**Background**
A robotics laboratory portions loose food, from sweetcorn to chopped vegetables and dry salt, with a SCARA arm. It needs a soft pneumatic gripper that wraps a portion, lifts it out of a container and weighs it on the way. About ten will be made a year.

**Goals**
- Take up to 55 g, and about 30 ml, in one grab.
- Carry everything from sweetcorn down to dry salt without dropping grains.
- Weigh the portion to within 2 g while the arm moves.
- Whatever touches food must come off for washing without upsetting the scale's settings.

**Constraints**
- Arm: a hollow 20 h7 shaft, pointing down. It has one flat, 1 mm deep, from 9.5 to 19 mm above its lower end.
- Height: at most 200 mm, from the highest part fixed to the shaft down to the lowest point of the open gripper.
- Reach: nothing further than 95 mm from the shaft's axis.
- Mass: at most 700 g.
- Containers have a 75 mm square mouth. The open gripper must reach 50 mm below the rim.
- Plunging into packed food pushes straight up with 20 N.
- Air: one 6 mm tube at 100 kPa. A relief valve on the arm opens at 120 kPa, and the arm's emergency stop vents the line.
- Electricity: 5 V, at most 100 mA, with RS-485 data, on a 3 mm lead with a four-way M5 socket.
- The weighing unit is wiped down and must meet IP54. Surfaces that meet food must be food grade.

# The design

**What the scale has to notice**

Two grams is 0.02 N, yet each plunge pushes with 20 N, a thousand times more. The arm's motion matters too. If about 0.27 kg hangs on the scale, an acceleration of 1 m/s² adds 0.27 N, which reads as 27 g. So the scale needs overload stops, an acceleration sensor beside it, and as little as possible that rubs or pulls on the weighed side.

**Where to weigh**

The scale could sit at the shaft and carry the whole tool. It would then carry about 600 g, and the arm's stiff 6 mm air tube would pull on it. I put it lower, so that only the gripping head hangs on it. The feed tube ends in a four-way divider on the fixed side. Only four thin tubes, 2.5 mm outside, cross to the head in slack loops.

**Three fingers or four**

The fingers must close into a bowl. Four fingers round a 45 mm square need a base 65 mm across, which passes the 75 mm mouth. Three fingers round a triangle of the same area need sides of 68 mm. With the same 10 mm from each finger's inner face to the base's edge, they measure about 86 mm across and do not go in.

**A finger that curls without a hinge**

Each finger is a silicone body, Shore 40A, closed on its inner face by a bonded 1.5 mm cover. Six hollow ribs stand on the outside at a 4.2 mm pitch, with 1 mm gaps. Air swells their 0.8 mm walls until they push each other apart. The thicker cover stretches less, so the finger curls inward. A chamber down each edge swells into a lip that closes the corner against the next finger.

In the third rib, 100 kPa acts on 22.9 x 6.2 mm, or 14 N. It acts 3.9 mm from the middle of the cover, which gives 0.055 N m before the rubber takes its share. I count on 0.03 N m straight and 0.01 N m shut, both estimates to be tested. A quarter of 55 g is 0.135 N. Taken 29.5 mm from the root, where the edge chambers end, it asks 0.004 N m.

Both pieces are moulded flat. Every chamber is a straight slot 1.6 mm wide, open toward the cover, so the mould's core pulls straight out. A separate pin forms the air tube's seat. Vented, the rubber springs straight and drops the food. An emergency stop therefore drops it too.

**Holding rubber without screws in the food**

The finger roots sit in pockets of a milled acetal base, which squeeze them by 0.6 mm. A milled acetal clamp rises between them and forms the roof of the bowl. Beads on both faces of each root stop it pulling out. The roots' corners are rounded by 2 mm, and the ends of their outer beads by 3 mm, to match what the cutters leave in the base. Screws from below would put their heads in the roof, so four brass posts pull the clamp up from above. Their studs pass through steel sleeves into brass inserts, and no plastic lies under the preload. The insert holes stop 2 mm short of the clamp's underside, which stays unbroken.

**Taking the head off**

A stainless hub on the posts slides on to an 8 mm stainless peg. One M4 cone-point screw enters from the side. Its cone meets a dimple 0.2 mm higher than the screw, so it pulls the hub up on to a shoulder and sets its angle. About two turns free the head, and its tubes pull out of their push-in reducers. The thread is in the hub, which can be replaced with the head.

**The load cell and its stops**

A 1 kg cell with stops at 120% of its rating would sit on them at every plunge. I take a 3 kg single-point cell. Under 20 N it moves 20 / 29.4 x 0.17 = 0.12 mm. Stops at 0.2 mm each way act at about 35 N, 120% of the rating, where 150% is safe. All four are set screws in the housing, so removing the head leaves them alone.

Two grams gives 2 / 3000 x 2 mV/V x 3.3 V = 4.4 µV, which calls for a 24-bit converter close by. The board sits in the same housing. An accelerometer rides on the bracket that hangs from the cell's free end.

**Sealing a scale that must move**

A sliding seal that rubs with only 0.05 N would cost 5 g. A moulded silicone diaphragm with a rolled fold seals the moving boss instead. A shut housing brings another error: one kelvin changes the pressure by about 0.34 kPa, which on some 270 mm² of diaphragm is 0.09 N, or 9 g. A membrane vent in the wall removes it.

The housing is two aluminium bands between two caps, all milled. The cell hangs under a web in the upper band and the board stands on it, so both sides must be open for assembly. These four pieces seat metal to metal and leave 0.8 mm seams for 1 mm silicone gaskets. At ten a year, milling, turning, printing, laser cutting and simple moulds suit the mechanical pieces.

**Gripping the shaft**

The adapter and clamp bar are printed resin. A land on the bar lies 0.85 mm deep in the shaft's flat, so the tool can neither turn nor slide off if the grip fades. The shaft's end rests on the top cap, which takes the plunge directly.

Tightened to 0.5 N m, an M3 nut pulls with about 0.5 / (0.2 x 0.003) = 830 N. On bare resin with a 3.4 mm hole, the nut would bear on 17 mm². That is 49 MPa, and the resin would creep. Steel sleeves carry this force instead. On the clamp, spring washers press the resin with about 125 N each. An aluminium collar sits on the shaft above.

**Air and wires**

The feed tube is tied into a saddle on the adapter, so the arm's pull ends there. No tube bends tighter than three diameters. The lead runs under the saddle, through a sealing grommet and into a clip. Its M5 plug is tied into a cradle on the adapter.

**Assembly and service**

The cell, brackets and boss hang under the upper band first, then the board goes on. The lower band and cap close from below. The stops are set on the bare boss, under 35 N each way. The top follows with the adapter already on it. The head is built on its own and slides on next; the arm's shaft, the clamp and the tubes come last. Zero and span are set with the fingers pressurised, because the tubes then push on the scale as they do in use.

**Check against the brief**

- Shaft: met; the clamp bar is 7.8 mm high and fits the 9.5 mm flat.
- Height: met, 181.5 mm of the 200 allowed.
- Reach: met; the widest tube loop stays within 84 mm, and the limit is 95.
- Mass: about 610 g by estimate, against the 700 g allowed; the drawn length of the arm's shaft would bring it to 735 g. To be weighed.
- Container: met; nothing is wider than the 65 mm base in the lowest 60 mm.
- 55 g and 30 ml: the volume is to be tested. I expect about 35 ml, with the seams closing on a full bowl near 80 kPa. With the foods named, 55 g is missed: at about 1.2 g/ml, 35 ml of dry salt weighs 42 g, and sweetcorn less. The bowl must grow to about 55 / 1.2 = 46 ml, or the buyer must say which denser food is meant.
- Loose food: sweetcorn to be tested; dry salt missed. The finger edges only butt, and I expect gaps of up to 0.8 mm at the point, so a few grains can pass. Before release each finger needs a thin silicone lip along one edge, lapping the next finger right down to the point; its width, and the closing pressure it costs, have to be found with dry salt.
- 2 g in motion: to be tested. The four tube loops are the main doubt.
- 20 N plunge: met for the scale, at 68% of the cell's rating and clear of the stops. For the soft fingers it counts as missed. If they take it all, each gets 5 N, while even a solid silicone strip of 31.5 x 8.5 mm, 43 mm long and with a modulus of about 1.7 MPa, buckles at about 3.7 N. Food at their sides helps, but they need a stiff guard that backs them on the way in and then lets them curl, proved in packed food.
- Air: works from 100 kPa. The thin walls have a modest margin against ballooning, estimated at 1.4 on working pressure, so the tool depends on the arm's 120 kPa relief valve. To be tested. When that valve opens, only 140 / 120 = 1.17 is left, too little for a finger that could burst beside someone, so this margin is missed. Thicker walls alone won't do, because they raise the closing pressure in step, from 80 to about 80 x 180 / 140 = 103 kPa. Before release the ribs must get thicker walls and also grow taller, by up to 10 - 8.5 = 1.5 mm to stay within the base's edge, until a finger with its lip holds 1.5 x 120 = 180 kPa in a test and still closes on a full bowl at 100 kPa.
- Electricity: 60 mA by estimate, within 100 mA; the four-pin M5 plug fits the arm's socket, with two pins for power and two for the RS-485 data.
- Washing: to be tested. One screw and four push-in tubes free the head, and the stops stay untouched, but tubes that are laid anew may shift the zero.
- IP54: to be tested.
- Food grade: met by the choice of materials; silicone, acetal and stainless steel are chosen in food grades. Only the fingers, clamp and base go 50 mm below the rim, since the base's top lies 43 + 8 = 51 mm above the finger points. The base can be splashed, so it is milled from the clamp's acetal: printed ABS would save about 5 g, but isn't chosen in a food grade.

None of these changes for release, the larger bowl, the lip, the guard and the stronger ribs, is in the model yet: it still has the 35 ml bowl, fingers without lip or guard, and the thinner and lower ribs.

design.py (build123d, millimetres) builds the pieces and their assembly, and ends with product, the parts list, where each made piece names the folder of its shop programs. Its other words: bodies: what moves as one, the first standing still; joins: how the copies of a body hold; joints: a tree, each at 0 in the pose drawn; after: joints that move first; holds_by: the pair that keeps a setting, or hand, or load; stops: copies that meet at the end of a range; cables: drawn only; order: each copy with the way it comes from, and how far; show: about six seconds of the product at work; stands: false if it is held, hung or bolted down; mounted: what a wall, door or bench holds; flexes: a piece that bends as the hinge; part_of: the larger machine; in_place: wound, tied or threaded where it sits; limbs: a latch, tab or flap that bends as part of its piece; yearly: how many are made in a year; spec: the ratings, loads, sizes and flows of such a product; drives: what moves each axis; tools: tool points with their payload; tolerances: datums, sizes and fits that matter, by piece. Part 1 of 2:

FILE: design.py
"""Four-finger soft under a wrist weighing unit, standing with its fingers vented."""
import math
from functools import cache

from build123d import *


# ---- Fasteners
M3, M4, M25 = 3, 4, 2.5
M3_CLEAR, M3_COUNTERBORE, M3_SINK = 3.4, 6, 6.8
M3_HEAD_ROOM, BUTTON_HEAD_ROOM = 3.3, 1.7
NUT_AF, NUT_H, NUT_HEX_H, NUT_PLAY = 5.5, 4, 2.4, 0.2  # ISO 10511 M3, with a nylon insert
WASHER_D, WASHER_BORE, WASHER_T, SPRING_WASHER_H = 7, 4.1, 0.5, 1.6  # a plain washer and a DIN 7980 spring washer for M4, the latter as fitted
SEAL_D, SEAL_WEB, SEAL_BORE, SEAL_T, SEAL_LIP, SEAL_SEAT = 6, 4.6, 3.1, 1, 0.15, 6.2  # bonded seal for M3, and its counterbore
DOWEL_D, DOWEL_L, DOWEL_FLOOR, DOWEL_SLIP = 2, 6, 1.5, 2.05  # m6, with one end in an H7 hole and the other in the wider one; both are blind, and shut it in
EDGE = 0.5  # chamfer on edges that show
LEAD_IN = 0.4
SHOULDER_R = 0.4  # at the foot of a turned shoulder
SPIGOT_PLAY = 0.1

# ---- Finger. Depths count down from the base, and heights outward from the inner face.
FINGER_SPAN, FINGER_L, SEAM_GAP = 45, 43, 0.2  # the span lies between opposite inner faces
SHIELD, POINT_W = ((12, 19.9), (24, 14.6)), 0.4  # depth and half width along the flange's edge, and the flat at its point
COVER_T, SKIN_T, FINGER_T = 1.5, 1, 8.5
RIBS, RIB_PITCH, RIB_GAP, RIB_W, RIB_STEP, RIB_ROUND = 6, 4.2, 1, 31.5, 3.5, 0.5  # each rib is one step narrower than the one above
WALL, CHANNEL_W, CHANNEL_H = 0.8, 2, 1  # round every chamber, and the way between them
LIP_T, LIP_L = 7.5, 29.5  # the edge chambers, which are as thick as a rib and run beside the ribs' ends
TIP_W, TIP_T = 10.5, 4
ROOT_L, ROOT_W, ROOT_T, ROOT_R = 5, 42, LIP_T, 2  # the radius is that of the base's cutter
BEAD_W, BEAD_H, BEAD_L, BEAD_R = 1.5, 1.5, 36, 3  # the radius is that of the cutter for the base's grooves
PORT_HEIGHT, PORT_GRIP, PORT_WEB = 5, 0.5, 5.4
FLANGE_W = FINGER_SPAN - 2 * SEAM_GAP
RIB_T = RIB_PITCH - RIB_GAP
SLOT_W = RIB_T - 2 * WALL
LIP_LEAN = math.atan(RIB_STEP / 2 / RIB_PITCH)
PORT_R, PORT_L = FINGER_SPAN / 2 + PORT_HEIGHT, ROOT_L + RIB_GAP + WALL

# ---- Finger base, posts and tool plate
BASE_W, BASE_T, BASE_HOLE = 65, 8, 8
ROOT_SQUEEZE, BEAD_SQUEEZE = 0.6, 0.2
CLAMP_T, CLAMP_R, CLAMP_PILOT_H, BASE_PLAY = 8, 0.5, 2, 0.3
INSERT_D, INSERT_L, INSERT_HOLE_L, SLEEVE_D, SLEEVE_BORE, SLEEVE_L = 4, 5, 6, 4, 3.2, BASE_T - ROOT_L
POST_PITCH, POST_L, POST_AF, POST_STUD, POST_TAP, POST_SCREW_L = 17, 10, 5.5, 8, 7, 16
PLATE_X, PLATE_Y, PLATE_T, PLATE_R = 52, 56, 4.5, 3
PLATE_GAP = 1
GUARD_X, GUARD_Y, GUARD_L = 21, 24.5, 14  # the screws at the plate's corners, which fence the slack tubes off from the posts
HUB_D, HUB_T, HUB_BORE, HUB_PLAY = 31, 6, 8, 0.04  # the bore is H7, and slides on the boss's peg
# The head screw's cone enters a dimple that lies a little higher, and so draws the hub up on to the boss's shoulder and clocks it.
HEAD_SCREW_L, CONE_TIP, DIMPLE_D, DIMPLE_RISE = 12, 0.4, 3.6, 0.2

# ---- Housing of the weighing unit
BAND_X, BAND_Y, CORNER, CORNER_R = 56, 60, 3, 2
CAP_X, CAP_Y = 55, 59
LOWER_CAP_H, LOWER_BAND_H, UPPER_BAND_H, TOP_CAP_H = 11, 30, 18, 10.5
SEAM, GASKET_T = 0.8, 1  # the rings seat on their spigots, so their shoulders squeeze each gasket by a fifth and no more
REBATE_X, REBATE_Y, REBATE_R, REBATE_H = 52, 56, 4.5, 1.5
ROOM_X, ROOM_Y, ROOM_CORNER, ROOM_R = 48, 52, 9, 6.5
ATTIC_X, ATTIC_Y, ATTIC_R = 49, 53, 4.2  # the top cap's pocket
FLOOR_T, WEB_T, ROOF_T = 4, 5.5, 3
TIE_X, TIE_Y, TIE_L, TIE_GRIP = 22.5, 24.5, 40, 5.5  # the four screws through the bands
TAP_DEPTH, TAP_DRILL_DEPTH = 7, 8.5  # blind M3 holes
TOP_SCREW_Y, TOP_SCREW_L, LUG_R, LUG_TAP = 21.5, 20, 4.2, 9
WIRE_HOLE_D, WIRE_HOLE_X, WIRE_HOLE_Y = 9, 13.5, 20.5  # passes a JST PH plug end first
BUSH_D, BUSH_GRIP, BUSH_FLANGE_D, BUSH_FLANGE_T, BUSH_Y, BUSH_DROP = 4.5, 0.4, 5.6, 0.8, -22.5, 6  # the hole squeezes the bush on to the lead
BUSH_L, BARB_D, BARB_L = 4, 5.4, 1
# The vent keeps the sealed housing at the room's pressure: shut, one kelvin would push on the diaphragm like 9 g.
VENT_D, VENT_PITCH, VENT_L, VENT_AF, VENT_H, VENT_BORE = 6, 0.75, 7, 10, 4, 2.5  # in the left wall
CLIP_X, CLIP_W, CLIP_T, CLIP_BEND, CLIP_REACH, CLIP_END = 15, 6, 1.2, 1, 7, 10.5  # P-clip under the roof
LABEL_W, LABEL_H, LABEL_T, LABEL_DROP = 50, 25, 0.15, 15
NAMEPLATE_W, NAMEPLATE_H, NAMEPLATE_T, NAMEPLATE_R, NAMEPLATE_DROP = 52, 8.5, 0.5, 1, 14

# ---- Inside the weighing unit
# A short cell, ordered to these sizes. Its four webs, 0.7 thick and 13 apart, strain 0.096% under 3 kg: 2 mV/V, and 0.17 of travel.
CELL_L, CELL_W, CELL_H, CELL_WEB, CELL_BORE_PITCH, CELL_WAIST = 46, 15, 18, 0.7, 13, 6
CELL_SCREW_X, CELL_SCREW_Y, CELL_TAP = 4, 18.5, 8
POTTING_T, POTTING_L = 0.6, 22
PAD_H, PAD_Y = 1.5, 15  # the brackets touch the cell only beyond PAD_Y
CHEEK_H, CHEEK_SPAN = 2, CELL_W + 0.05  # each end of the cell lies between two cheeks, which keep it square
BRACKET_W, BRACKET_T, BRACKET_END = 19, 5, 24
FIXED_FRONT, FIXED_SCREW_X, FIXED_SCREW_Y, FIXED_DOWEL_YS = -12, 5, 7, (-9, 12)
CROSSBAR_X, CROSSBAR_Y, BRACKET_R, BRACKET_INNER_R = 46, 20, 1.5, 7
BOSS_D, BOSS_PILOT, BOSS_HOLES_R, BOSS_SCREW_L, BOSS_TAP = 14, 1, 4, 8, 6.5
BOSS_DOWEL_GRIP, BOSS_DOWEL_HOLE_L = 4, 5
TRAVEL = 0.2  # of the load cell, each way to its stops, which it meets at 35 N: 120% of its rating, and 150% is safe
OVERLOAD_X, OVERLOAD_L = 21.5, 8  # the stops under the moving bracket
STOP_X, STOP_L = 6, 12  # the stops over the cell's free end
SENSOR_X, SENSOR_W, SENSOR_L, SENSOR_H, SENSOR_PITCH = 15, 10, 20, 6, 13
FLOOR_HOLE, SEAT_D, SEAT_H = 23, 28.4, 0.8
DIAPHRAGM_D, DIAPHRAGM_T, DIAPHRAGM_RIM_T, DIAPHRAGM_GRIP, DIAPHRAGM_HUB_T, DIAPHRAGM_HUB_H, ROLL_R = 28, 0.6, 1, 0.8, 1.2, 3, 1.4
RING_D, RING_T, RING_PCD = 39, 1.5, 33
BOARD_X, BOARD_Y, BOARD_T, BOARD_R, BOARD_HOLE = 45, 33, 1.6, 2, 3.2
BOARD_HOLE_X, BOARD_HOLE_Y, SPACER_L, SPACER_STUD, SPACER_TAP = 18.5, 12.5, 6, 6, 4.5
SOCKETS = {"lead": (8, -12, 4), "cell": (-7.5, 12, 5), "sensor": (7.5, 12, 3)}  # JST PH: x, y, ways
SOCKET_PITCH, SOCKET_H, SOCKET_W, SOCKET_END, SOCKET_SHIFT, SOCKET_WALL, PIN_HOLE = 2, 6, 4.5, 1.95, -0.55, 0.5, 0.75
PLUG_TOP, PLUG_GRIP = 8, 0.06

# ---- Mount on the arm
SHAFT_D, SHAFT_BORE, SHAFT_L = 20, 14, 104  # the arm's ball screw spline, 20 h7; only its lower end is drawn
FLAT_START, FLAT_L, FLAT_DEPTH, FLAT_PLAY = 9.5, 9.5, 1, 0.15  # the flat that such shafts have near their end
GROOVE_LEAD, GROOVE_R, GROOVE_START, GROOVE_TURNS = 16, 1.6, 21, 5
ADAPTER_W, ADAPTER_H, ADAPTER_R = 52, 11, 1.5
ADAPTER_SCREW_X, ADAPTER_SCREW_Y, ADAPTER_NUT_DEPTH = 21, 21.5, 6
ADAPTER_SLEEVE_D, ADAPTER_SLEEVE_L = 4.5, ADAPTER_H - ADAPTER_NUT_DEPTH  # bonded in; they bear the nuts' 0.5 N m, and the resin only the tool's weight
PILOT_W, PILOT_R, PILOT_H, BORE_PLAY = 24, 4, 1.5, 0.2  # the pilot is square, and clocks the adapter
JAW_W, JAW_H, JAW_R = 36, 8, 13.5
BAR_FRONT, BAR_BACK, JAW_FRONT, JAW_BACK = -JAW_R, -5.5, -4.5, 5.5
# The clamp's screws tighten to 0.5 N m on steel sleeves between head and nut. The resin bears only the spring washers round these, which follow
# its creep: 125 N each, and 10 MPa under the nuts.
CLAMP_SCREW_X, CLAMP_SCREW_L, BAR_LIFT = 13.5, 40, 0.2
CLAMP_SLEEVE_L = 18
Y_CLAMP_HEAD = JAW_BACK + WASHER_T + SPRING_WASHER_H
Y_CLAMP_NUT = Y_CLAMP_HEAD - CLAMP_SLEEVE_L
PINCH_H = (BAR_LIFT + JAW_H) / 2
COLLAR_D, COLLAR_H, COLLAR_FLAT, COLLAR_EDGE, COLLAR_RISE, COLLAR_SCREW_L = 36, 9.5, 17, 0.8, 19, 6
STRAP_W, STRAP_T, STRAP_RISE, STRAP_HEAD, STRAP_TAIL, STRAP_HEAD_ANGLE = 3.6, 1.2, 16, (4.6, 6, 5.6), 6, 215
# Behind the shaft the tie presses the feed tube into a saddle, which holds it out past the collar; the lead runs through under it.
SADDLE_W, SADDLE_REACH, SADDLE_H, SADDLE_ANGLE, SADDLE_GRIP, LEAD_WAY_W = 8, 19.5, 18, 78, 0.2, 4
CRADLE_X, CRADLE_REACH, CRADLE_H = -21, 5, 9.5  # on the adapter's rear face, for the lead's connector
BINDER_W, BINDER_T, BINDER_HEAD, BINDER_PLAY = 2.5, 1, (4.7, 3.6, 5), 0.5  # the small tie that holds the connector

# ---- Air lines
FEED_D, FEED_BORE, FEED_GRIP = 6, 4, 12
TUBE_D, TUBE_BORE, TUBE_GRIP = 2.5, 1.5, 8
DIVIDER_AT, DIVIDER_HEADING, DIVIDER_DIP, DIVIDER_TWIST = (33, -3.3, 155.5), -29, 38, 38
DIVIDER_L, INLET_D, INLET_L, OUTLET_D, OUTLET_L, OUTLET_R, FORK_L = 29, 10.4, 14, 8.8, 9.5, 6.5, 7
RING_H, RING_NECK, COLLET_H = 1.5, 0.8, 1
COLLET_WALL, COLLET_L = 0.8, 2  # the guide ring's sleeve, pressed into the divider
STEM_D, STEM_GRIP, STEM_BORE = 4, 8.5, 2.5
REDUCER_D, REDUCER_L, REDUCER_RIB, BUTTON_H, BUTTON_L, BUTTON_W = 7, 17.5, 1, 1.2, 8.6, 6.4
LEAD_D, WIRES_D = 3, 1.6
COUPLING_Y, COUPLING_RISE = 33.3, 4  # where the tool's lead plugs into the arm's: upright in the cradle, and all below the collar's top
COUPLING_D, COUPLING_L, COUPLING_TAIL, M5, M5_REACH = 6.5, 21, 7, 5, 3.5

# ---- Levels
Z_BASE = FINGER_L
Z_HUB = Z_BASE + BASE_T + POST_L
Z_PLATE = Z_HUB + HUB_T
Z_LOWER_CAP = Z_PLATE + PLATE_T + PLATE_GAP
Z_LOWER_BAND = Z_LOWER_CAP + LOWER_CAP_H
Z_UPPER_BAND = Z_LOWER_BAND + LOWER_BAND_H
Z_TOP_CAP = Z_UPPER_BAND + UPPER_BAND_H
Z_ADAPTER = Z_TOP_CAP + TOP_CAP_H
Z_JAW = Z_ADAPTER + ADAPTER_H
Z_COLLAR = Z_JAW + COLLAR_RISE
Z_FLOOR = Z_LOWER_CAP + FLOOR_T
Z_FIXED = Z_UPPER_BAND - REBATE_H
Z_WEB = Z_FIXED + WEB_T
Z_BOARD = Z_WEB + SPACER_L
Z_CELL = Z_FIXED - BRACKET_T - PAD_H - CELL_H
Z_MOVING = Z_CELL - PAD_H - BRACKET_T
Z_TIE_HEAD = Z_LOWER_BAND + REBATE_H - TIE_GRIP + TIE_L
Z_BUSH = Z_ADAPTER - BUSH_DROP
Z_ROOF = Z_ADAPTER - ROOF_T
Z_ADAPTER_SEAL = Z_ROOF + BUTTON_HEAD_ROOM - SEAL_T
Z_COUPLING = Z_JAW + COUPLING_RISE
PEG_L = HUB_T + PLATE_T
BOSS_L = Z_MOVING + BOSS_PILOT - Z_HUB
DIMPLE_Z, DIMPLE_APEX = HUB_T / 2 + DIMPLE_RISE, (HUB_BORE - HUB_PLAY - DIMPLE_D) / 2

UP, DOWN = (Align.CENTER, Align.CENTER, Align.MIN), (Align.CENTER, Align.CENTER, Align.MAX)


def four(x, y):
    return [(x, -y), (x, y), (-x, y), (-x, -y)]


# ---- Hole patterns
POSTS = four(POST_PITCH / 2, POST_PITCH / 2)
GUARDS = four(GUARD_X, GUARD_Y)
TIES = four(TIE_X, TIE_Y)
ADAPTER_SCREWS = four(ADAPTER_SCREW_X, ADAPTER_SCREW_Y)
FIXED_SCREWS = four(FIXED_SCREW_X, FIXED_SCREW_Y)
BOARD_SCREWS = four(BOARD_HOLE_X, BOARD_HOLE_Y)
RING_SCREWS = four(RING_PCD / math.sqrt(8), RING_PCD / math.sqrt(8))
TOP_SCREWS = [(0, -TOP_SCREW_Y), (0, TOP_SCREW_Y)]
FIXED_DOWELS = [(0, y) for y in FIXED_DOWEL_YS]
BOSS_SCREWS, BOSS_DOWEL = [(0, -BOSS_HOLES_R), (0, BOSS_HOLES_R)], [(-BOSS_HOLES_R, 0)]
CLIP_SCREW = [(CLIP_X, BUSH_Y + CLIP_REACH)]
OVERLOADS = [(-OVERLOAD_X, 0), (OVERLOAD_X, 0)]
STOPS = [(-STOP_X, -CELL_SCREW_Y), (STOP_X, -CELL_SCREW_Y)]
WIRE_HOLES = [(-WIRE_HOLE_X, WIRE_HOLE_Y), (WIRE_HOLE_X, WIRE_HOLE_Y)]
CELL_REAR = [(-CELL_SCREW_X, CELL_SCREW_Y), (CELL_SCREW_X, CELL_SCREW_Y)]
CELL_FRONT = [(-CELL_SCREW_X, -CELL_SCREW_Y), (CELL_SCREW_X, -CELL_SCREW_Y)]
SENSOR_SCREWS = [(SENSOR_X, -SENSOR_PITCH / 2), (SENSOR_X, SENSOR_PITCH / 2)]


# ---- Outlines: corners (x, y, radius), counter-clockwise
def oblong(x0, x1, y0, y1, r):
    return [(x1, y0, r), (x1, y1, r), (x0, y1, r), (x0, y0, r)]


def centred(x, y, r):
    return oblong(-x / 2, x / 2, -y / 2, y / 2, r)


def octagon(x, y, cut, r):
    side = [(x / 2 - cut, -y / 2, r), (x / 2, cut - y / 2, r), (x / 2, y / 2 - cut, r), (x / 2 - cut, y / 2, r)]
    return side + [(-a, -b, r) for a, b, r in side]


def with_lugs(outline):
    """A pocket's outline with a lug at the front and at the rear for the top screws."""
    side, wall = outline[:len(outline) // 2], max(y for x, y, r in outline)
    tip = TOP_SCREW_Y - LUG_R
    side = side + [(LUG_R, wall, LUG_R), (LUG_R, tip, LUG_R - 1), (-LUG_R, tip, LUG_R - 1), (-LUG_R, wall, LUG_R)]
    return side + [(-a, -b, r) for a, b, r in side]


BAND = octagon(BAND_X, BAND_Y, CORNER, CORNER_R)
CAP = octagon(CAP_X, CAP_Y, CORNER, CORNER_R)
REBATE = centred(REBATE_X, REBATE_Y, REBATE_R)
SPIGOT = centred(REBATE_X - SPIGOT_PLAY, REBATE_Y - SPIGOT_PLAY, REBATE_R)
ROOM = octagon(ROOM_X, ROOM_Y, ROOM_CORNER, ROOM_R)
BOARD_ROOM = with_lugs(ROOM)
ATTIC = with_lugs(centred(ATTIC_X, ATTIC_Y, ATTIC_R))
PILOT = centred(PILOT_W, PILOT_W, PILOT_R)
PLATE = centred(PLATE_X, PLATE_Y, PLATE_R)
CLAMP = centred(FINGER_SPAN, FINGER_SPAN, CLAMP_R)
CLAMP_TOP = centred(FINGER_SPAN - 2 * (BEAD_W + BASE_PLAY), FINGER_SPAN - 2 * (BEAD_W + BASE_PLAY), BRACKET_R)
FIXED_BRACKET = oblong(-BRACKET_W / 2, BRACKET_W / 2, FIXED_FRONT, BRACKET_END, BRACKET_R)
ARM_SIDE = [(BRACKET_W / 2, -BRACKET_END, BRACKET_R), (BRACKET_W / 2, -CROSSBAR_Y / 2, BRACKET_INNER_R), (CROSSBAR_X / 2, -CROSSBAR_Y / 2, BRACKET_R), (CROSSBAR_X / 2, CROSSBAR_Y / 2, BRACKET_R)]
MOVING_BRACKET = ARM_SIDE + [(-x, y, r) for x, y, r in reversed(ARM_SIDE)]


@cache
def _face(corners):
    with BuildSketch() as sketch:
        with BuildLine():
            FilletPolyline(*[(x, y) for x, y, r in corners], radius=[r for x, y, r in corners], close=True)
        make_face()
    return sketch.sketch


def outline(corners, z=0):
    """The sketch of an outline, at height z."""
    return Pos(0, 0, z) * _face(tuple(corners))


def at(points, z):
    return [(x, y, z) for x, y in points]


def from_below(points, z):
    return [Location((x, y, z), (180, 0, 0)) for x, y in points]


def rim(part, z):
    """The outer edges of the flat face at height z."""
    return max((f for f in part.faces().filter_by(Plane.XY) if abs(f.center().Z - z) < 1e-4), key=lambda f: f.bounding_box().diagonal).outer_wire().edges()


def mouth(part, z, d):
    """The circle of diameter d round the axis at height z."""
    return [e for e in part.edges().filter_by(GeomType.CIRCLE) if abs(e.radius - d / 2) < 1e-4 and (e.arc_center - Vector(0, 0, z)).length < 1e-4]


# ======== Fingers: the front one, about the middle of the line where its inner face leaves the base
def level(height):
    """The plane at a height over the inner face: x across, y up."""
    return Plane.XZ.offset(height)


@cache
def shield():
    """The outline of cover and flange. Curled, its edges meet their neighbours' on the diagonals."""
    edge = [(FLANGE_W / 2, 0), *[(half, -depth) for depth, half in SHIELD], (POINT_W / 2, -FINGER_L)]
    with BuildSketch() as plan:
        with BuildLine():
            Polyline(edge[0], (FLANGE_W / 2, ROOT_L), (-FLANGE_W / 2, ROOT_L), (-FLANGE_W / 2, 0))
            Line(edge[-1], (-POINT_W / 2, -FINGER_L))
            for side in (-1, 1):
                Spline(*[(side * x, y) for x, y in edge])
        make_face()
    return plan.sketch


def rib_depth(index):
    return RIB_GAP + RIB_T / 2 + index * RIB_PITCH


def lip_x(depth, across):
    """x on the right edge chamber, at a depth and so far across from its inner wall."""
    return RIB_W / 2 - (depth - RIB_PITCH) * math.tan(LIP_LEAN) + (RIB_GAP + across) / math.cos(LIP_LEAN)


def lips(inset, top):
    """The outlines of both edge chambers, drawn in all round."""
    corners = [(top, inset), (LIP_L - inset, inset), (LIP_L - inset, RIB_T - inset), (top, RIB_T - inset)]
    with BuildSketch() as strips:
        Polygon(*[(lip_x(depth, across), -depth) for depth, across in corners], align=None)
        fillet(strips.vertices().group_by(Axis.Y)[0], RIB_ROUND)
        mirror(about=Plane.YZ)
    return strips.sketch


def ways(grow):
    """The channel down the middle, and the first rib's branches to the edge chambers"""
    with BuildSketch() as plan:
        with Locations((0, -rib_depth(0))):
            Rectangle(CHANNEL_W + 2 * grow, (RIBS - 1) * RIB_PITCH, align=(Align.CENTER, Align.MAX))
            Rectangle(2 * lip_x(rib_depth(0), RIB_T / 2), SLOT_W + 2 * grow)
    return plan.sketch


def finger_root(inner, squeeze=0):
    """The root, with the bead on its outer face. Corners and bead ends are as round as the base's cutters leave them."""
    with BuildPart() as root:
        with BuildSketch() as plan:
            with Locations((0, -inner)):
                Rectangle(ROOT_W, ROOT_T - squeeze - inner, align=(Align.CENTER, Align.MAX))
            fillet(plan.vertices().group_by(Axis.Y)[0], ROOT_R)
        extrude(amount=ROOT_L)
        with BuildSketch(Plane.XY.offset(ROOT_L - BEAD_H)):
            with Locations((0, BEAD_R + squeeze - FINGER_T)):
                SlotOverall(BEAD_L, 2 * BEAD_R)
        extrude(amount=BEAD_H)
    return root.part


@cache
def finger_skin():
    """The finger body's outside: tip, flange, root, ribs and edge chambers."""
    tip_top = RIBS * RIB_PITCH + RIB_GAP
    with BuildPart() as skin:
        with BuildSketch(Plane.YZ):
            Polygon((-COVER_T, -tip_top), (-FINGER_T, -tip_top), (-TIP_T, -FINGER_L), (-COVER_T, -FINGER_L), align=None)
        extrude(amount=TIP_W / 2, both=True)
        extrude(level(0) * shield(), amount=FINGER_T, dir=(0, -1, 0), mode=Mode.INTERSECT)
        extrude(level(COVER_T) * shield(), amount=SKIN_T, dir=(0, -1, 0))
        add(finger_root(COVER_T))
        with BuildSketch(level(COVER_T)):
            for index in range(RIBS):
                with Locations((0, -rib_depth(index))):
                    RectangleRounded(RIB_W - index * RIB_STEP, RIB_T, RIB_ROUND)
        extrude(amount=FINGER_T - COVER_T)
        with BuildSketch(level(COVER_T)):
            add(lips(0, 0))
            Rectangle(PORT_WEB, RIB_GAP, align=(Align.CENTER, Align.MAX))  # carries the tube's seat across the first gap
        extrude(amount=LIP_T - COVER_T)
        extrude(level(COVER_T) * ways(WALL), amount=CHANNEL_H + WALL, dir=(0, -1, 0))
    return skin.part


@cache
def finger_air():
    """The chambers and their channels: straight slots, open toward the cover"""
    with BuildPart() as air:
        extrude(level(COVER_T) * ways(0), amount=CHANNEL_H, dir=(0, -1, 0))
        with BuildSketch(level(COVER_T)):
            for index in range(RIBS):
                with Locations((0, -rib_depth(index))):
                    SlotOverall(RIB_W - index * RIB_STEP - 2 * WALL, SLOT_W)
        extrude(amount=FINGER_T - WALL - COVER_T)
        extrude(level(COVER_T) * lips(WALL, RIB_GAP + WALL), amount=LIP_T - WALL - COVER_T, dir=(0, -1, 0))
    return air.part


def finger_port():
    """The seat of the tube, drawn tight round it; it opens into the first rib."""
    with BuildPart() as port:
        with Locations((0, -PORT_HEIGHT, ROOT_L)):
            Cylinder((TUBE_D - PORT_GRIP) / 2, PORT_L, align=DOWN)
    return port.part


def make_finger_body():
    with BuildPart() as body:
        add(finger_skin())
        add(finger_air(), mode=Mode.SUBTRACT)
        add(finger_port(), mode=Mode.SUBTRACT)
    return body.part


def make_finger_cover():
    with BuildPart() as cover:
        extrude(level(0) * shield(), amount=COVER_T, dir=(0, -1, 0))
        with Locations((0, 0, ROOT_L)):  # bead that the root clamp holds
            Box(BEAD_L, BEAD_W, BEAD_H, align=(Align.CENTER, Align.MIN, Align.MAX))
    return cover.part


# ======== Base, clamp and tool plate
def make_finger_base():
    pocket, room = Pos(0, -FINGER_SPAN / 2) * finger_root(0, ROOT_SQUEEZE), FINGER_SPAN + 2 * (COVER_T + SKIN_T)
    wall, notch = ROOT_SQUEEZE - ROOT_T - FINGER_SPAN / 2, BASE_W - FINGER_SPAN
    with BuildSketch(Plane.YZ) as bevel:  # the lead-in at the foot of a pocket's outer wall
        Polygon((wall - 2 * LEAD_IN, -LEAD_IN), (wall + LEAD_IN, -LEAD_IN), (wall + LEAD_IN, 2 * LEAD_IN), align=None)
    lead_in = extrude(bevel.sketch, amount=BEAD_L / 2, both=True)
    with BuildPart() as base:
        with BuildSketch():
            Rectangle(BASE_W, BASE_W)
            with Locations(*four(BASE_W / 2, BASE_W / 2)):  # the notches, with round inner corners
                RectangleRounded(notch, notch, ROOT_R, mode=Mode.SUBTRACT)
        extrude(amount=BASE_T)
        with BuildSketch():  # room for the clamp and the flanges, open to the notches where these meet
            Rectangle(room, room)
        extrude(amount=ROOT_L, mode=Mode.SUBTRACT)
        with PolarLocations(0, 4):  # pockets for the roots, each with a groove for the bead
            add(pocket, mode=Mode.SUBTRACT)
            add(lead_in, mode=Mode.SUBTRACT)
        Hole(BASE_HOLE / 2)
        with Locations(*POSTS):
            Hole((SLEEVE_D + BASE_PLAY) / 2)
        with PolarLocations(PORT_R, 4):
            Hole((TUBE_D + 2 * BASE_PLAY) / 2)
    return base.part


def make_root_clamp():
    """Wedges the four roots into their pockets. Its underside is the plain, unbroken roof of the bowl."""
    shoulder = CLAMP_T - BEAD_H + BEAD_SQUEEZE
    with BuildPart() as clamp:
        extrude(outline(CLAMP), amount=shoulder)
        chamfer([*rim(clamp.part, 0), *rim(clamp.part, shoulder)], LEAD_IN)
        extrude(outline(CLAMP_TOP, shoulder), amount=CLAMP_T - shoulder)
        with Locations((0, 0, CLAMP_T)):
            Cylinder((BASE_HOLE - BASE_PLAY) / 2, CLAMP_PILOT_H, align=UP)
        chamfer(rim(clamp.part, CLAMP_T + CLAMP_PILOT_H), LEAD_IN)
        with Locations(*at(POSTS, CLAMP_T)):
            Hole(INSERT_D / 2, INSERT_HOLE_L)
    return clamp.part


def make_tool_plate():
    with BuildPart() as plate:
        extrude(outline(PLATE), amount=PLATE_T)
        chamfer([*rim(plate.part, 0), *rim(plate.part, PLATE_T)], EDGE)
        Hole(BOSS_D / 2)  # for the hub's pilot
        chamfer(mouth(plate.part, 0, BOSS_D), EDGE)
        with Locations(*at(POSTS, PLATE_T)):
            CounterSinkHole(M3_CLEAR / 2, M3_SINK / 2, counter_sink_angle=90)
        with Locations(*GUARDS):
            Hole(M25 / 2)
    return plate.part


def make_head_hub():
    """Lies between posts and plate, and carries the head on the output boss. The head screw enters from the left, clear of the food."""
    with BuildPart() as hub:
        Cylinder(HUB_D / 2, HUB_T, align=UP)
        Cylinder((BOSS_D - SPIGOT_PLAY) / 2, PEG_L, align=UP)
        chamfer([*rim(hub.part, 0), *rim(hub.part, HUB_T), *rim(hub.part, PEG_L)], LEAD_IN)
        fillet(mouth(hub.part, HUB_T, BOSS_D - SPIGOT_PLAY), SHOULDER_R)
        Hole(HUB_BORE / 2)
        chamfer(mouth(hub.part, 0, HUB_BORE) + mouth(hub.part, PEG_L, HUB_BORE), EDGE)
        with Locations(*POSTS):
            Hole(M3_CLEAR / 2)
        with Locations(Location((-HUB_D / 2, 0, HUB_T / 2), (0, -90, 0))):
            Cylinder(M4 / 2, HUB_D / 2, align=DOWN, mode=Mode.SUBTRACT)
    return hub.part


# ======== Housing
def make_lower_cap():
    shoulder, top = LOWER_CAP_H - SEAM, LOWER_CAP_H + REBATE_H
    with BuildPart() as cap:
        extrude(outline(CAP), amount=shoulder)
        extrude(outline(SPIGOT, shoulder), amount=top - shoulder)
        chamfer(rim(cap.part, 0), EDGE)
        chamfer(rim(cap.part, top), LEAD_IN)
        extrude(outline(ROOM, FLOOR_T), amount=top, mode=Mode.SUBTRACT)
        Hole(FLOOR_HOLE / 2)
        with Locations((0, 0, FLOOR_T)):
            Hole(SEAT_D / 2, SEAT_H)
        with Locations(*RING_SCREWS, *OVERLOADS):
            Hole(M3 / 2)
        with Locations(*at(TIES, top)):
            Hole(M3 / 2, TAP_DEPTH)
    return cap.part


def make_lower_band():
    with BuildPart() as band:
        extrude(outline(BAND), amount=LOWER_BAND_H)
        chamfer(rim(band.part, 0), EDGE)
        extrude(outline(ROOM), amount=LOWER_BAND_H, mode=Mode.SUBTRACT)
        for z in (0, LOWER_BAND_H - REBATE_H):
            extrude(outline(REBATE, z), amount=REBATE_H, mode=Mode.SUBTRACT)
        with Locations(*TIES):
            Hole(M3_CLEAR / 2)
        with Locations(Location((-BAND_X / 2, 0, LOWER_BAND_H / 2), (0, -90, 0))):  # for the vent
            Cylinder(VENT_D / 2, VENT_L, align=DOWN, mode=Mode.SUBTRACT)
    return band.part


def make_upper_band():
    """The unit's frame: the cell hangs under its web, and the board stands on it."""
    seat, web = UPPER_BAND_H - REBATE_H, WEB_T - REBATE_H
    with BuildPart() as band:
        extrude(outline(BAND, SEAM), amount=UPPER_BAND_H - SEAM)
        chamfer(rim(band.part, UPPER_BAND_H), EDGE)
        extrude(outline(SPIGOT, -REBATE_H), amount=REBATE_H + SEAM)
        chamfer(rim(band.part, -REBATE_H), LEAD_IN)
        extrude(outline(REBATE, seat), amount=REBATE_H, mode=Mode.SUBTRACT)
        extrude(outline(BOARD_ROOM, web), amount=UPPER_BAND_H, mode=Mode.SUBTRACT)
        with Locations(*at(TIES, seat)):
            CounterBoreHole(M3_CLEAR / 2, M3_COUNTERBORE / 2, Z_UPPER_BAND + seat - Z_TIE_HEAD)
        with Locations(*at(TOP_SCREWS, seat)):
            Hole(M3 / 2, LUG_TAP)
        with Locations(*FIXED_SCREWS):
            Hole(M3_CLEAR / 2)
        with Locations(*from_below(FIXED_DOWELS, -REBATE_H)):
            Hole(DOWEL_SLIP / 2, WEB_T - DOWEL_FLOOR)
        with Locations(*from_below(STOPS, -REBATE_H)):
            Hole(M3 / 2, WEB_T)
        with Locations(*BOARD_SCREWS):
            Hole(M3 / 2)
        with Locations(*WIRE_HOLES):
            Hole(WIRE_HOLE_D / 2)
    return band.part


def make_top_cap():
    with BuildPart() as cap:
        extrude(outline(CAP, SEAM), amount=TOP_CAP_H - SEAM)
        chamfer(rim(cap.part, TOP_CAP_H), EDGE)
        extrude(outline(SPIGOT, -REBATE_H), amount=REBATE_H + SEAM)
        chamfer(rim(cap.part, -REBATE_H), LEAD_IN)
        extrude(outline(PILOT, TOP_CAP_H), amount=PILOT_H)  # pilot for the adapter, and end stop of the shaft
        chamfer(rim(cap.part, TOP_CAP_H + PILOT_H), LEAD_IN)
        extrude(outline(ATTIC, -REBATE_H), amount=REBATE_H + TOP_CAP_H - ROOF_T, mode=Mode.SUBTRACT)
        with Locations(*TOP_SCREWS):
            Hole(M3_CLEAR / 2)
        with Locations(*from_below(ADAPTER_SCREWS, TOP_CAP_H - ROOF_T)):  # sunk, to let the lead pass under them
            CounterBoreHole(M3_CLEAR / 2, SEAL_SEAT / 2, BUTTON_HEAD_ROOM)
        with Locations(*CLIP_SCREW):
            Hole(M3 / 2)
        with Locations(Location((CAP_X / 2, BUSH_Y, TOP_CAP_H - BUSH_DROP), (0, 90, 0))):  # for the lead's bush
            Cylinder(BUSH_D / 2, BUSH_L + BARB_L, align=DOWN, mode=Mode.SUBTRACT)
    return cap.part


def make_gasket(outside):
    """Fills a seam of the housing, flush with its outside."""
    with BuildPart() as gasket:
        extrude(outline(outside), amount=GASKET_T)
        extrude(outline(REBATE), amount=GASKET_T, mode=Mode.SUBTRACT)
    return gasket.part


def make_cap_gasket():
    return make_gasket(CAP)


def make_band_gasket():
    return make_gasket(BAND)


def make_vent():
    """Screw-in membrane vent; z points out of the housing. Its O-ring and its membrane lie inside the head"""
    with BuildPart() as vent:
        with BuildSketch():
            RegularPolygon(VENT_AF / 2, 6, major_radius=False)
        extrude(amount=VENT_H)
        Cylinder(VENT_D / 2, VENT_L, align=DOWN)
        Cylinder(VENT_BORE / 2, VENT_L, align=DOWN, mode=Mode.SUBTRACT)
    return vent.part


def make_nameplate():
    with BuildPart() as plate:
        extrude(outline(centred(NAMEPLATE_W, NAMEPLATE_H, NAMEPLATE_R)), amount=NAMEPLATE_T)
    return plate.part


def make_label():
    with BuildPart() as label:
        extrude(outline(centred(LABEL_W, LABEL_H, NAMEPLATE_R)), amount=LABEL_T)
    return label.part


def make_cable_bush():
    """Sleeve bush, with a barb that springs out behind the wall; z points out of the housing."""
    with BuildPart() as bush:
        Cylinder(BUSH_FLANGE_D / 2, BUSH_FLANGE_T, align=UP)
        chamfer(rim(bush.part, BUSH_FLANGE_T), EDGE)
        Cylinder((BUSH_D + BUSH_GRIP) / 2, BUSH_L, align=DOWN)
        with Locations((0, 0, -BUSH_L)):
            Cone((BUSH_D - BUSH_GRIP) / 2, BARB_D / 2, BARB_L, align=DOWN)
        Hole(LEAD_D / 2)
    return bush.part


def make_lead_clip():
    """P-clip, drawn closed: the lead runs along y over the origin, and the screw is at +x."""
    loop, bend = (LEAD_D + CLIP_T) / 2, CLIP_BEND + CLIP_T / 2
    lead, upper = loop + CLIP_T / 2, 1.5 * CLIP_T + 0.02
    fall = math.asin((lead - upper - bend) / (loop + bend))
    knee = (loop + bend) * math.cos(fall)
    with BuildPart() as clip:
        with BuildLine(Plane.XZ) as band:
            Line((CLIP_END, CLIP_T / 2), (0, CLIP_T / 2))
            CenterArc((0, lead), loop, -90, -270 - math.degrees(fall))
            CenterArc((knee, upper + bend), bend, 180 - math.degrees(fall), 90 + math.degrees(fall))
            Line((knee, upper), (CLIP_END, upper))
        with BuildSketch(Plane((CLIP_END, 0, CLIP_T / 2), x_dir=(0, 1, 0), z_dir=(-1, 0, 0))):
            Rectangle(CLIP_W, CLIP_T)
        sweep(path=band.line)
        with Locations((CLIP_REACH, 0)):
            Hole(M3_CLEAR / 2)
    return clip.part


def make_coupling(pins):
    """One half of the moulded M5 connector: the plug has the pins and the male thread, and z runs along its lead."""
    r, nose = COUPLING_D / 2, [(0, -M5_REACH), (M5 / 2, -M5_REACH)] if pins else [(0, M5_REACH + 1), (M5 / 2, M5_REACH + 1)]
    with BuildPart() as half:
        with BuildSketch(Plane.XZ):
            Polygon(*nose, (M5 / 2, 0), (r, 0), (r, COUPLING_L - COUPLING_TAIL), (LEAD_D / 2 + EDGE, COUPLING_L), (0, COUPLING_L), align=None)
        revolve(axis=Axis.Z)
    return half.part


# ======== Weighing mechanism
def cell_seat(floor, way):
    """The slot between a bracket's cheeks, with its lead-in: its floor's z, and 1 if it opens upward."""
    half = [(CHEEK_SPAN / 2, 0), (CHEEK_SPAN / 2, CHEEK_H - LEAD_IN), (CHEEK_SPAN / 2 + LEAD_IN, CHEEK_H)]
    with BuildSketch(Plane.XZ) as slot:
        Polygon(*[(x, floor + way * h) for x, h in half + [(-x, h) for x, h in reversed(half)]], align=None)
    return slot.sketch


def make_fixed_bracket():
    with BuildPart() as bracket:
        extrude(outline(FIXED_BRACKET), amount=-BRACKET_T - PAD_H - CHEEK_H)
        with Locations((0, PAD_Y, -BRACKET_T)):
            Box(2 * BRACKET_W, CELL_L, PAD_H + CHEEK_H, align=(Align.CENTER, Align.MAX, Align.MAX), mode=Mode.SUBTRACT)
        extrude(cell_seat(-BRACKET_T - PAD_H, -1), amount=CELL_L, both=True, mode=Mode.SUBTRACT)
        with Locations(*CELL_REAR):
            CounterBoreHole(M3_CLEAR / 2, M3_COUNTERBORE / 2, M3_HEAD_ROOM)
        with Locations(*FIXED_SCREWS):
            Hole(M3 / 2)
        with Locations(*FIXED_DOWELS):
            Hole(DOWEL_D / 2, BRACKET_T - DOWEL_FLOOR)
    return bracket.part


def make_moving_bracket():
    with BuildPart() as bracket:
        extrude(outline(MOVING_BRACKET), amount=BRACKET_T + PAD_H + CHEEK_H)
        with Locations((0, -PAD_Y, BRACKET_T)):
            Box(2 * CROSSBAR_X, CELL_L, PAD_H + CHEEK_H, align=(Align.CENTER, Align.MIN, Align.MIN), mode=Mode.SUBTRACT)
        extrude(cell_seat(BRACKET_T + PAD_H, 1), amount=CELL_L, both=True, mode=Mode.SUBTRACT)
        Cylinder(BOSS_D / 2, BOSS_PILOT, align=UP, mode=Mode.SUBTRACT)
        with Locations(*from_below(CELL_FRONT, 0)):
            CounterBoreHole(M3_CLEAR / 2, M3_COUNTERBORE / 2, M3_HEAD_ROOM)
        with Locations(*at(BOSS_SCREWS, BRACKET_T)):
            CounterBoreHole(M3_CLEAR / 2, M3_COUNTERBORE / 2, BUTTON_HEAD_ROOM)
        with Locations(*from_below(BOSS_DOWEL, 0)):
            Hole(DOWEL_SLIP / 2, BRACKET_T - DOWEL_FLOOR)
        with Locations(*SENSOR_SCREWS):
            Hole(M3 / 2)
    return bracket.part


def make_output_boss():
    """The only piece of the weighed side that passes the diaphragm. It is stainless, and has no hole or thread outside."""
    with BuildPart() as boss:
        Cylinder((HUB_BORE - HUB_PLAY) / 2, PEG_L, align=UP)
        with Locations((0, 0, PEG_L)):
            Cylinder((BOSS_D - SPIGOT_PLAY) / 2, BOSS_L - PEG_L, align=UP)
        chamfer([*rim(boss.part, 0), *rim(boss.part, PEG_L), *rim(boss.part, BOSS_L)], LEAD_IN)
        fillet(mouth(boss.part, PEG_L, HUB_BORE - HUB_PLAY), SHOULDER_R)
        with Locations(*at(BOSS_SCREWS, BOSS_L)):
            Hole(M3 / 2, BOSS_TAP)
        with Locations(*at(BOSS_DOWEL, BOSS_L)):
            Hole(DOWEL_D / 2, BOSS_DOWEL_HOLE_L)
        with Locations(Location((-DIMPLE_APEX, 0, DIMPLE_Z), (0, -90, 0))):
            Cone(0, DIMPLE_D, DIMPLE_D, align=UP, mode=Mode.SUBTRACT)
    return boss.part


def make_cell_half(side):
    """Single-point load cell: side 1 is its fixed end, tapped from above, and -1 its free end, tapped from below."""
    with BuildPart() as cell:
        Box(CELL_W, CELL_L, CELL_H, align=UP)
        with Locations((0, 0, CELL_H / 2)):  # silicone over the strain gauges
            Box(CELL_W - 3, POTTING_L, CELL_H + 2 * POTTING_T)
        with BuildSketch(Plane.YZ):
            with Locations((0, CELL_H / 2)):
                Rectangle(CELL_BORE_PITCH, CELL_WAIST)
                with GridLocations(CELL_BORE_PITCH, 0, 2, 1):
                    Circle(CELL_H / 2 - CELL_WEB)
        extrude(amount=CELL_W, both=True, mode=Mode.SUBTRACT)
        with Locations(*at(CELL_REAR, CELL_H), *at(CELL_FRONT, 0)):
            Hole(M3 / 2, CELL_TAP)
        split(bisect_by=Plane.XZ, keep=Keep.BOTTOM if side > 0 else Keep.TOP)
    return cell.part


def make_accelerometer():
    with BuildPart() as sensor:
        extrude(outline(centred(SENSOR_W, SENSOR_L, BRACKET_R)), amount=SENSOR_H)
        with GridLocations(0, SENSOR_PITCH, 1, 2):
            Hole(M3_CLEAR / 2)
    return sensor.part


def make_diaphragm():
    bore, hub = (BOSS_D - DIAPHRAGM_GRIP) / 2, (BOSS_D - DIAPHRAGM_GRIP) / 2 + DIAPHRAGM_HUB_T
    roll = hub + ROLL_R + 0.2
    with BuildPart() as diaphragm:
        with BuildSketch(Plane.XZ):
            with Locations((roll, DIAPHRAGM_T)):
                Circle(ROLL_R)
                Rectangle(2 * ROLL_R, ROLL_R, align=(Align.CENTER, Align.MIN), mode=Mode.SUBTRACT)
            for inner, outer, height in ((bore, hub, DIAPHRAGM_HUB_H), (bore, DIAPHRAGM_D / 2, DIAPHRAGM_T), (FLOOR_HOLE / 2, DIAPHRAGM_D / 2, DIAPHRAGM_RIM_T)):
                with Locations((inner, 0)):
                    Rectangle(outer - inner, height, align=Align.MIN)
            with Locations((roll, DIAPHRAGM_T)):
                Circle(ROLL_R - DIAPHRAGM_T, mode=Mode.SUBTRACT)
        revolve(axis=Axis.Z)
    return diaphragm.part


def make_diaphragm_ring():
    with BuildPart() as ring:
        Cylinder(RING_D / 2, RING_T, align=UP)
        Hole(FLOOR_HOLE / 2)
        with Locations(*RING_SCREWS):
            Hole(M3_CLEAR / 2)
    return ring.part


def make_signal_board():
    with BuildPart() as board:
        extrude(outline(centred(BOARD_X, BOARD_Y, BOARD_R)), amount=BOARD_T)
        with Locations(*BOARD_SCREWS):
            Hole(BOARD_HOLE / 2)
        for x, y, ways in SOCKETS.values():
            with Locations((x, y)):
                with GridLocations(SOCKET_PITCH, 0, ways, 1):
                    Hole(PIN_HOLE / 2)
    return board.part


def plug_room(ways, grip=0):
    """The plug's section in a JST PH socket, with its key."""
    length = (ways - 1) * SOCKET_PITCH + 2 * (SOCKET_END - SOCKET_WALL) + grip
    with BuildSketch() as room:
        with Locations((0, SOCKET_SHIFT)):
            Rectangle(length, SOCKET_W - 2 * SOCKET_WALL)
            Rectangle(length - 2 * SOCKET_PITCH, SOCKET_W / 2, align=(Align.CENTER, Align.MIN))
    return Pos(0, 0, SOCKET_H - SOCKET_W) * room.sketch


def make_socket(ways):
    with BuildPart() as socket:
        with Locations((0, SOCKET_SHIFT)):
            Box((ways - 1) * SOCKET_PITCH + 2 * SOCKET_END, SOCKET_W, SOCKET_H, align=UP)
        extrude(plug_room(ways), amount=SOCKET_H, mode=Mode.SUBTRACT)
        with GridLocations(SOCKET_PITCH, 0, ways, 1):
            Box(0.45, 0.45, 2 * BOARD_T, align=DOWN)
    return socket.part


def make_plug(ways):
    with BuildPart() as plug:
        extrude(plug_room(ways, PLUG_GRIP), amount=SOCKET_W)
        with Locations((0, SOCKET_SHIFT, SOCKET_H)):
            Box((ways - 1) * SOCKET_PITCH + 2 * SOCKET_END, SOCKET_W, PLUG_TOP - SOCKET_H, align=UP)
    return plug.part

# ======== Mount
def make_adapter_block():
    with BuildPart() as block:
        extrude(outline(centred(ADAPTER_W, ADAPTER_W, ADAPTER_R)), amount=ADAPTER_H)
        chamfer(rim(block.part, ADAPTER_H), EDGE)
        with BuildSketch(Plane.XY.offset(ADAPTER_H)):  # the rear jaw of the shaft clamp
            Circle(JAW_R)
            with Locations((0, JAW_BACK)):
                Rectangle(JAW_W, 2 * JAW_R, align=(Align.CENTER, Align.MAX))
            with Locations((0, JAW_FRONT)):
                Rectangle(2 * JAW_W, 2 * JAW_R, align=(Align.CENTER, Align.MAX), mode=Mode.SUBTRACT)
        extrude(amount=JAW_H)
        with BuildSketch(Plane.XY.offset(ADAPTER_H)):  # the feed tube's saddle
            RectangleRounded(SADDLE_REACH, SADDLE_W, ADAPTER_R, SADDLE_ANGLE, align=(Align.MIN, Align.CENTER))
        extrude(amount=SADDLE_H)
        with Locations((0, 0, -Z_ADAPTER)):
            add(hose(FEED_POINTS, (0, 0), FEED_D - SADDLE_GRIP), mode=Mode.SUBTRACT)
        with Locations((0, 0, ADAPTER_H + JAW_H)):  # the lead's way, open to the shaft
            Cylinder(JAW_R, LEAD_WAY_W, align=UP, mode=Mode.SUBTRACT)
        with Locations((CRADLE_X, ADAPTER_W / 2, 0)):  # the connector's cradle, with a slot for its tie and its bed
            Box(COUPLING_D, CRADLE_REACH, CRADLE_H, align=(Align.CENTER, Align.MIN, Align.MIN))
            with Locations((0, 0, CRADLE_H / 2)):
                Box(COUPLING_D, BINDER_T + BINDER_PLAY, BINDER_W + 2 * BINDER_PLAY, align=(Align.CENTER, Align.MIN, Align.CENTER), mode=Mode.SUBTRACT)
        with Locations((CRADLE_X, COUPLING_Y)):
            Hole(COUPLING_D / 2)
        Hole((SHAFT_D + BORE_PLAY) / 2)
        for top in (JAW_H, SADDLE_H):  # lead-ins for the shaft
            with Locations((0, 0, ADAPTER_H + top)):
                Cone(SHAFT_D / 2, SHAFT_D / 2 + EDGE, EDGE, align=DOWN, mode=Mode.SUBTRACT)
        extrude(outline(centred(PILOT_W + BORE_PLAY, PILOT_W + BORE_PLAY, PILOT_R)), amount=PILOT_H + BORE_PLAY, mode=Mode.SUBTRACT)
        with Locations(*[Location((x, JAW_BACK, ADAPTER_H + PINCH_H), (-90, 0, 0)) for x in (-CLAMP_SCREW_X, CLAMP_SCREW_X)]):
            Cylinder((SLEEVE_D + BORE_PLAY) / 2, JAW_BACK - JAW_FRONT, align=DOWN, mode=Mode.SUBTRACT)
            Box(WASHER_D + 2 * NUT_PLAY, JAW_H - BAR_LIFT, JAW_R, align=UP, mode=Mode.SUBTRACT)  # seats for the washers
        with Locations(*TOP_SCREWS):  # their heads and seals pass through, and bear on the top cap
            Hole((SEAL_SEAT + BORE_PLAY) / 2)
        with Locations(*ADAPTER_SCREWS):
            Hole((ADAPTER_SLEEVE_D + BORE_PLAY) / 2)
        with BuildSketch(Plane.XY.offset(ADAPTER_H)):
            with Locations(*ADAPTER_SCREWS):
                RegularPolygon((NUT_AF + NUT_PLAY) / 2, 6, major_radius=False)
        extrude(amount=-ADAPTER_NUT_DEPTH, mode=Mode.SUBTRACT)
    return block.part


def make_clamp_bar():
    """It grips the shaft with the round flanks of its seat. The land between them lies in the shaft's flat, and keeps the tool from turning or sliding off."""
    with BuildPart() as bar:
        with Locations((0, BAR_FRONT, BAR_LIFT)):
            Box(JAW_W, BAR_BACK - BAR_FRONT, JAW_H - BAR_LIFT, align=(Align.CENTER, Align.MIN, Align.MIN))
        with BuildSketch():
            Circle(SHAFT_D / 2)
            with Locations((0, FLAT_DEPTH - FLAT_PLAY - SHAFT_D / 2)):
                Rectangle(SHAFT_D, SHAFT_D, align=(Align.CENTER, Align.MAX), mode=Mode.SUBTRACT)
        extrude(amount=JAW_H, mode=Mode.SUBTRACT)
        with BuildSketch(Plane.XZ.offset(-BAR_FRONT)):
            with Locations((-CLAMP_SCREW_X, PINCH_H), (CLAMP_SCREW_X, PINCH_H)):
                RegularPolygon((NUT_AF + NUT_PLAY) / 2, 6, major_radius=False)
        extrude(amount=BAR_FRONT - Y_CLAMP_NUT, mode=Mode.SUBTRACT)
        with Locations(*[Location((x, BAR_FRONT, PINCH_H), (90, 0, 0)) for x in (-CLAMP_SCREW_X, CLAMP_SCREW_X)]):
            Hole((SLEEVE_D + BORE_PLAY) / 2)
    return bar.part


def make_collar():
    with BuildPart() as collar:
        Cylinder(COLLAR_D / 2, COLLAR_H, align=UP)
        chamfer(collar.edges().filter_by(GeomType.CIRCLE), COLLAR_EDGE)
        Hole(SHAFT_D / 2)  # H7
        chamfer(mouth(collar.part, 0, SHAFT_D) + mouth(collar.part, COLLAR_H, SHAFT_D), EDGE)
        with Locations(Location((0, -COLLAR_FLAT, COLLAR_H / 2), (90, 0, 0))):
            Box(COLLAR_D, COLLAR_D, COLLAR_D, align=UP, mode=Mode.SUBTRACT)
            Hole(M4 / 2, COLLAR_FLAT)
    return collar.part


def make_arm_shaft():
    radius = SHAFT_D / 2 + 0.5
    with BuildPart() as groove:
        with BuildLine():
            Helix(GROOVE_LEAD, GROOVE_LEAD, radius)
        with BuildSketch(Plane.XZ):
            with Locations((radius, 0)):
                Circle(GROOVE_R)
        sweep(is_frenet=True)
    with BuildPart() as shaft:
        Cylinder(SHAFT_D / 2 - 0.005, SHAFT_L, align=UP, rotation=(0, 0, 100))
        chamfer(shaft.edges().filter_by(GeomType.CIRCLE), EDGE)
        for turn in range(GROOVE_TURNS):
            add(Pos(0, 0, GROOVE_START + turn * GROOVE_LEAD) * Rot(0, 0, -90) * groove.part, mode=Mode.SUBTRACT)
        with Locations((0, 0, GROOVE_START)):
            with PolarLocations(radius, 3, start_angle=10):  # the spline's ball tracks
                Cylinder(GROOVE_R - 0.3, SHAFT_L, align=UP, mode=Mode.SUBTRACT)
        with Locations((0, FLAT_DEPTH - SHAFT_D / 2, FLAT_START)):
            Box(SHAFT_D, SHAFT_D, FLAT_L, align=(Align.CENTER, Align.MAX, Align.MIN), mode=Mode.SUBTRACT)
        Hole(SHAFT_BORE / 2)
    return shaft.part


# ======== Air lines
def heading(azimuth, dip):
    a, d = math.radians(azimuth), math.radians(dip)
    return Vector(math.cos(d) * math.cos(a), math.cos(d) * math.sin(a), -math.sin(d))


FLOW = heading(DIVIDER_HEADING, DIVIDER_DIP)
DIVIDER = Plane(DIVIDER_AT, x_dir=heading(DIVIDER_HEADING, DIVIDER_DIP - 90), z_dir=FLOW).location * Rot(0, 0, -DIVIDER_TWIST)
OUTLETS = [DIVIDER * Rot(0, 0, 90 * k) * Pos(OUTLET_R, 0, DIVIDER_L) for k in range(4)]  # right, front, left, rear
RING_STACK = RING_H + RING_NECK + COLLET_H

FEED_WAY, FEED_RUN = [(13, 29.5, 245), (3, 24, 221), (-1.5, 22.5, 202), (-2, 22, 189.5), (-5, 27.5, 162.5)], 15  # and its run into the divider
FEED_POINTS = [*FEED_WAY, Vector(DIVIDER_AT) - FLOW * FEED_RUN, DIVIDER_AT]
STRAP_LOOPS = [(0.5, 21.3), (5.3, 17.7)]  # where the feed tube passes the tie's upper and its lower edge
TUBE_RISE = (13, 4, 9, 6.5)  # how far over the base each tube's last corner lies
TUBE_WAYS = {  # outlet, finger, and the slack loop between them
    "Front tube": (1, 0, [(71, -37, 117), (69.5, -39, 104), (59, -40, 90.5), (44, -40, 81), (24, -37.5, 74), (6, -32.5, 68.5)]),
    "Right tube": (2, 1, [(68, -25, 109), (64, -13, 93), (55, 0, 79), (41, 13, 68), (23.5, 5, 64)]),
    "Rear tube": (3, 2, [(75.5, -14, 109), (70, 0, 94.5), (58, 15, 84), (38, 29, 73.5), (16, 35, 64)]),
    "Left tube": (0, 3, [(81.5, -10.5, 110), (75, 12, 92), (56, 32, 79), (32, 48, 74.5), (4, 50, 69), (-10, 31, 64), (-18.5, 5.5, 60.5)]),
}


def hose(points, seats, outer, bore=0):
    """A tube led past the points, and straight on into its seat at each end. Each corner is bent as widely as its legs allow: three diameters or more."""
    points = [Vector(p) for p in points]
    legs = [b - a for a, b in zip(points, points[1:])]
    turns = [0, *[math.tan(math.radians(a.get_angle(b)) / 2) for a, b in zip(legs, legs[1:])], 0]
    widest = [0.96 * leg.length / (a + b) for leg, a, b in zip(legs, turns, turns[1:])]
    start, end = points[0] - legs[0].normalized() * seats[0], points[-1] + legs[-1].normalized() * seats[1]
    with BuildPart() as tube:
        with BuildLine() as way:
            FilletPolyline(start, *points[1:-1], end, radius=list(map(min, widest, widest[1:])))
        with BuildSketch(Plane(start, z_dir=legs[0])):
            Circle(outer / 2)
            if bore:
                Circle(bore / 2, mode=Mode.SUBTRACT)
        sweep(path=way.wire())
    return tube.part


def make_feed_tube():
    return hose(FEED_POINTS, (0, FEED_GRIP), FEED_D, FEED_BORE)


def make_finger_tube(name):
    outlet, finger, loop = TUBE_WAYS[name]
    button = (OUTLETS[outlet] * Pos(0, 0, REDUCER_L + RING_NECK + BUTTON_H)).position
    entry = (Rot(0, 0, 90 * finger) * Pos(0, -PORT_R, Z_BASE + BASE_T)).position
    return hose([button, button + FLOW * 5, *loop, entry + (0, 0, TUBE_RISE[finger]), entry], (TUBE_GRIP, BASE_T + RIB_GAP), TUBE_D, TUBE_BORE)


def make_divider_body():
    """Push-in double Y, one 6 mm tube to four of 4 mm; z runs with the air."""
    fork, end = DIVIDER_L - RING_STACK - OUTLET_L, DIVIDER_L - RING_STACK
    with BuildPart() as body:
        with Locations((0, 0, RING_STACK)):
            Cylinder(INLET_D / 2, INLET_L, align=UP)
        with PolarLocations(OUTLET_R, 4):
            with Locations((0, 0, fork)):
                Cylinder(OUTLET_D / 2, OUTLET_L, align=UP)
        with BuildPart(mode=Mode.PRIVATE) as shoulder:  # each branch flows out of the inlet
            with BuildSketch(Plane.XY.offset(fork - FORK_L)):
                with Locations((OUTLET_R / 4, 0)):
                    Circle(INLET_D / 3)
            with BuildSketch(Plane.XY.offset(fork)):
                with Locations((OUTLET_R, 0)):
                    Circle(OUTLET_D / 2)
            loft()
        with PolarLocations(0, 4):
            add(shoulder.part)
        with Locations((0, 0, fork)):
            Cylinder(OUTLET_R - 1, OUTLET_L - 2, align=UP)
        with Locations(Location((INLET_D / 2 + 2, 0, fork - 3.5), (90, 0, 0))):  # mounting eye
            Cylinder(2.8, 4)
            Hole(1.3)
        Cylinder(FEED_D / 2, FEED_GRIP, align=UP, mode=Mode.SUBTRACT)
        Cylinder(FEED_D / 2 + COLLET_WALL, RING_STACK + COLLET_L, align=UP, mode=Mode.SUBTRACT)
        Cylinder(FEED_BORE / 2, fork + 3, align=UP, mode=Mode.SUBTRACT)
        with PolarLocations(OUTLET_R, 4):
            with Locations((0, 0, end)):
                Cylinder(STEM_D / 2 + COLLET_WALL, COLLET_L, align=DOWN, mode=Mode.SUBTRACT)
                Cylinder(STEM_D / 2, STEM_GRIP - RING_STACK, align=DOWN, mode=Mode.SUBTRACT)
                Cylinder(STEM_BORE / 2 + 0.2, end - fork - 1, align=DOWN, mode=Mode.SUBTRACT)
        with Locations((0, 0, fork + 2.2)):  # gallery
            Box(2 * OUTLET_R, STEM_BORE, STEM_BORE, mode=Mode.SUBTRACT)
            Box(STEM_BORE, 2 * OUTLET_R, STEM_BORE, mode=Mode.SUBTRACT)
    return body.part


def make_collet(outer, bore):
    """The steel guide ring at a port of the divider."""
    with BuildPart() as collet:
        Cylinder(outer / 2, COLLET_H, align=UP)
        Cylinder(bore / 2 + COLLET_WALL, COLLET_L, align=DOWN)
        Hole(bore / 2)
    return collet.part


def make_release_ring(outer, bore):
    with BuildPart() as ring:
        Cylinder(outer / 2 - 0.8, RING_NECK, align=UP)
        with Locations((0, 0, RING_NECK)):
            Cylinder(outer / 2, RING_H, align=UP)
        chamfer(rim(ring.part, RING_NECK + RING_H), LEAD_IN)
        Hole(bore / 2)
    return ring.part


def make_reducer():
    """Plug-in reducer, 4 mm stem to a 2.5 mm tube, with its ribbed waist and oval release button."""
    r, waist, top = REDUCER_D / 2, REDUCER_L / 2, REDUCER_L + RING_NECK + BUTTON_H
    with BuildPart() as reducer:
        with BuildSketch(Plane.XZ):
            Polygon((STEM_BORE / 2, -STEM_GRIP), (STEM_D / 2, -STEM_GRIP), (STEM_D / 2, 0), (r - 0.4, 0), (r, 0.4), (r, waist - 2), (r - 0.7, waist - 1.5), (r - 0.7, waist + 0.5), (r, waist + 1),
                    (r, REDUCER_L), (r - 1.3, REDUCER_L), (r - 1.3, top - BUTTON_H), (TUBE_D / 2, top - BUTTON_H), (TUBE_D / 2, top - TUBE_GRIP),
                    (TUBE_BORE / 2, top - TUBE_GRIP), (TUBE_BORE / 2, 1), (STEM_BORE / 2, 0), align=None)
        revolve(axis=Axis.Z)
        with Locations((0, 0, waist - 0.5)):
            with PolarLocations(r - 0.1, 4):
                Box(REDUCER_RIB, REDUCER_RIB, 3, align=(Align.MAX, Align.CENTER, Align.CENTER))
        with BuildSketch(Plane.XY.offset(top)):
            Ellipse(BUTTON_L / 2, BUTTON_W / 2)
            Circle(TUBE_D / 2, mode=Mode.SUBTRACT)
        extrude(amount=-BUTTON_H)
    return reducer.part
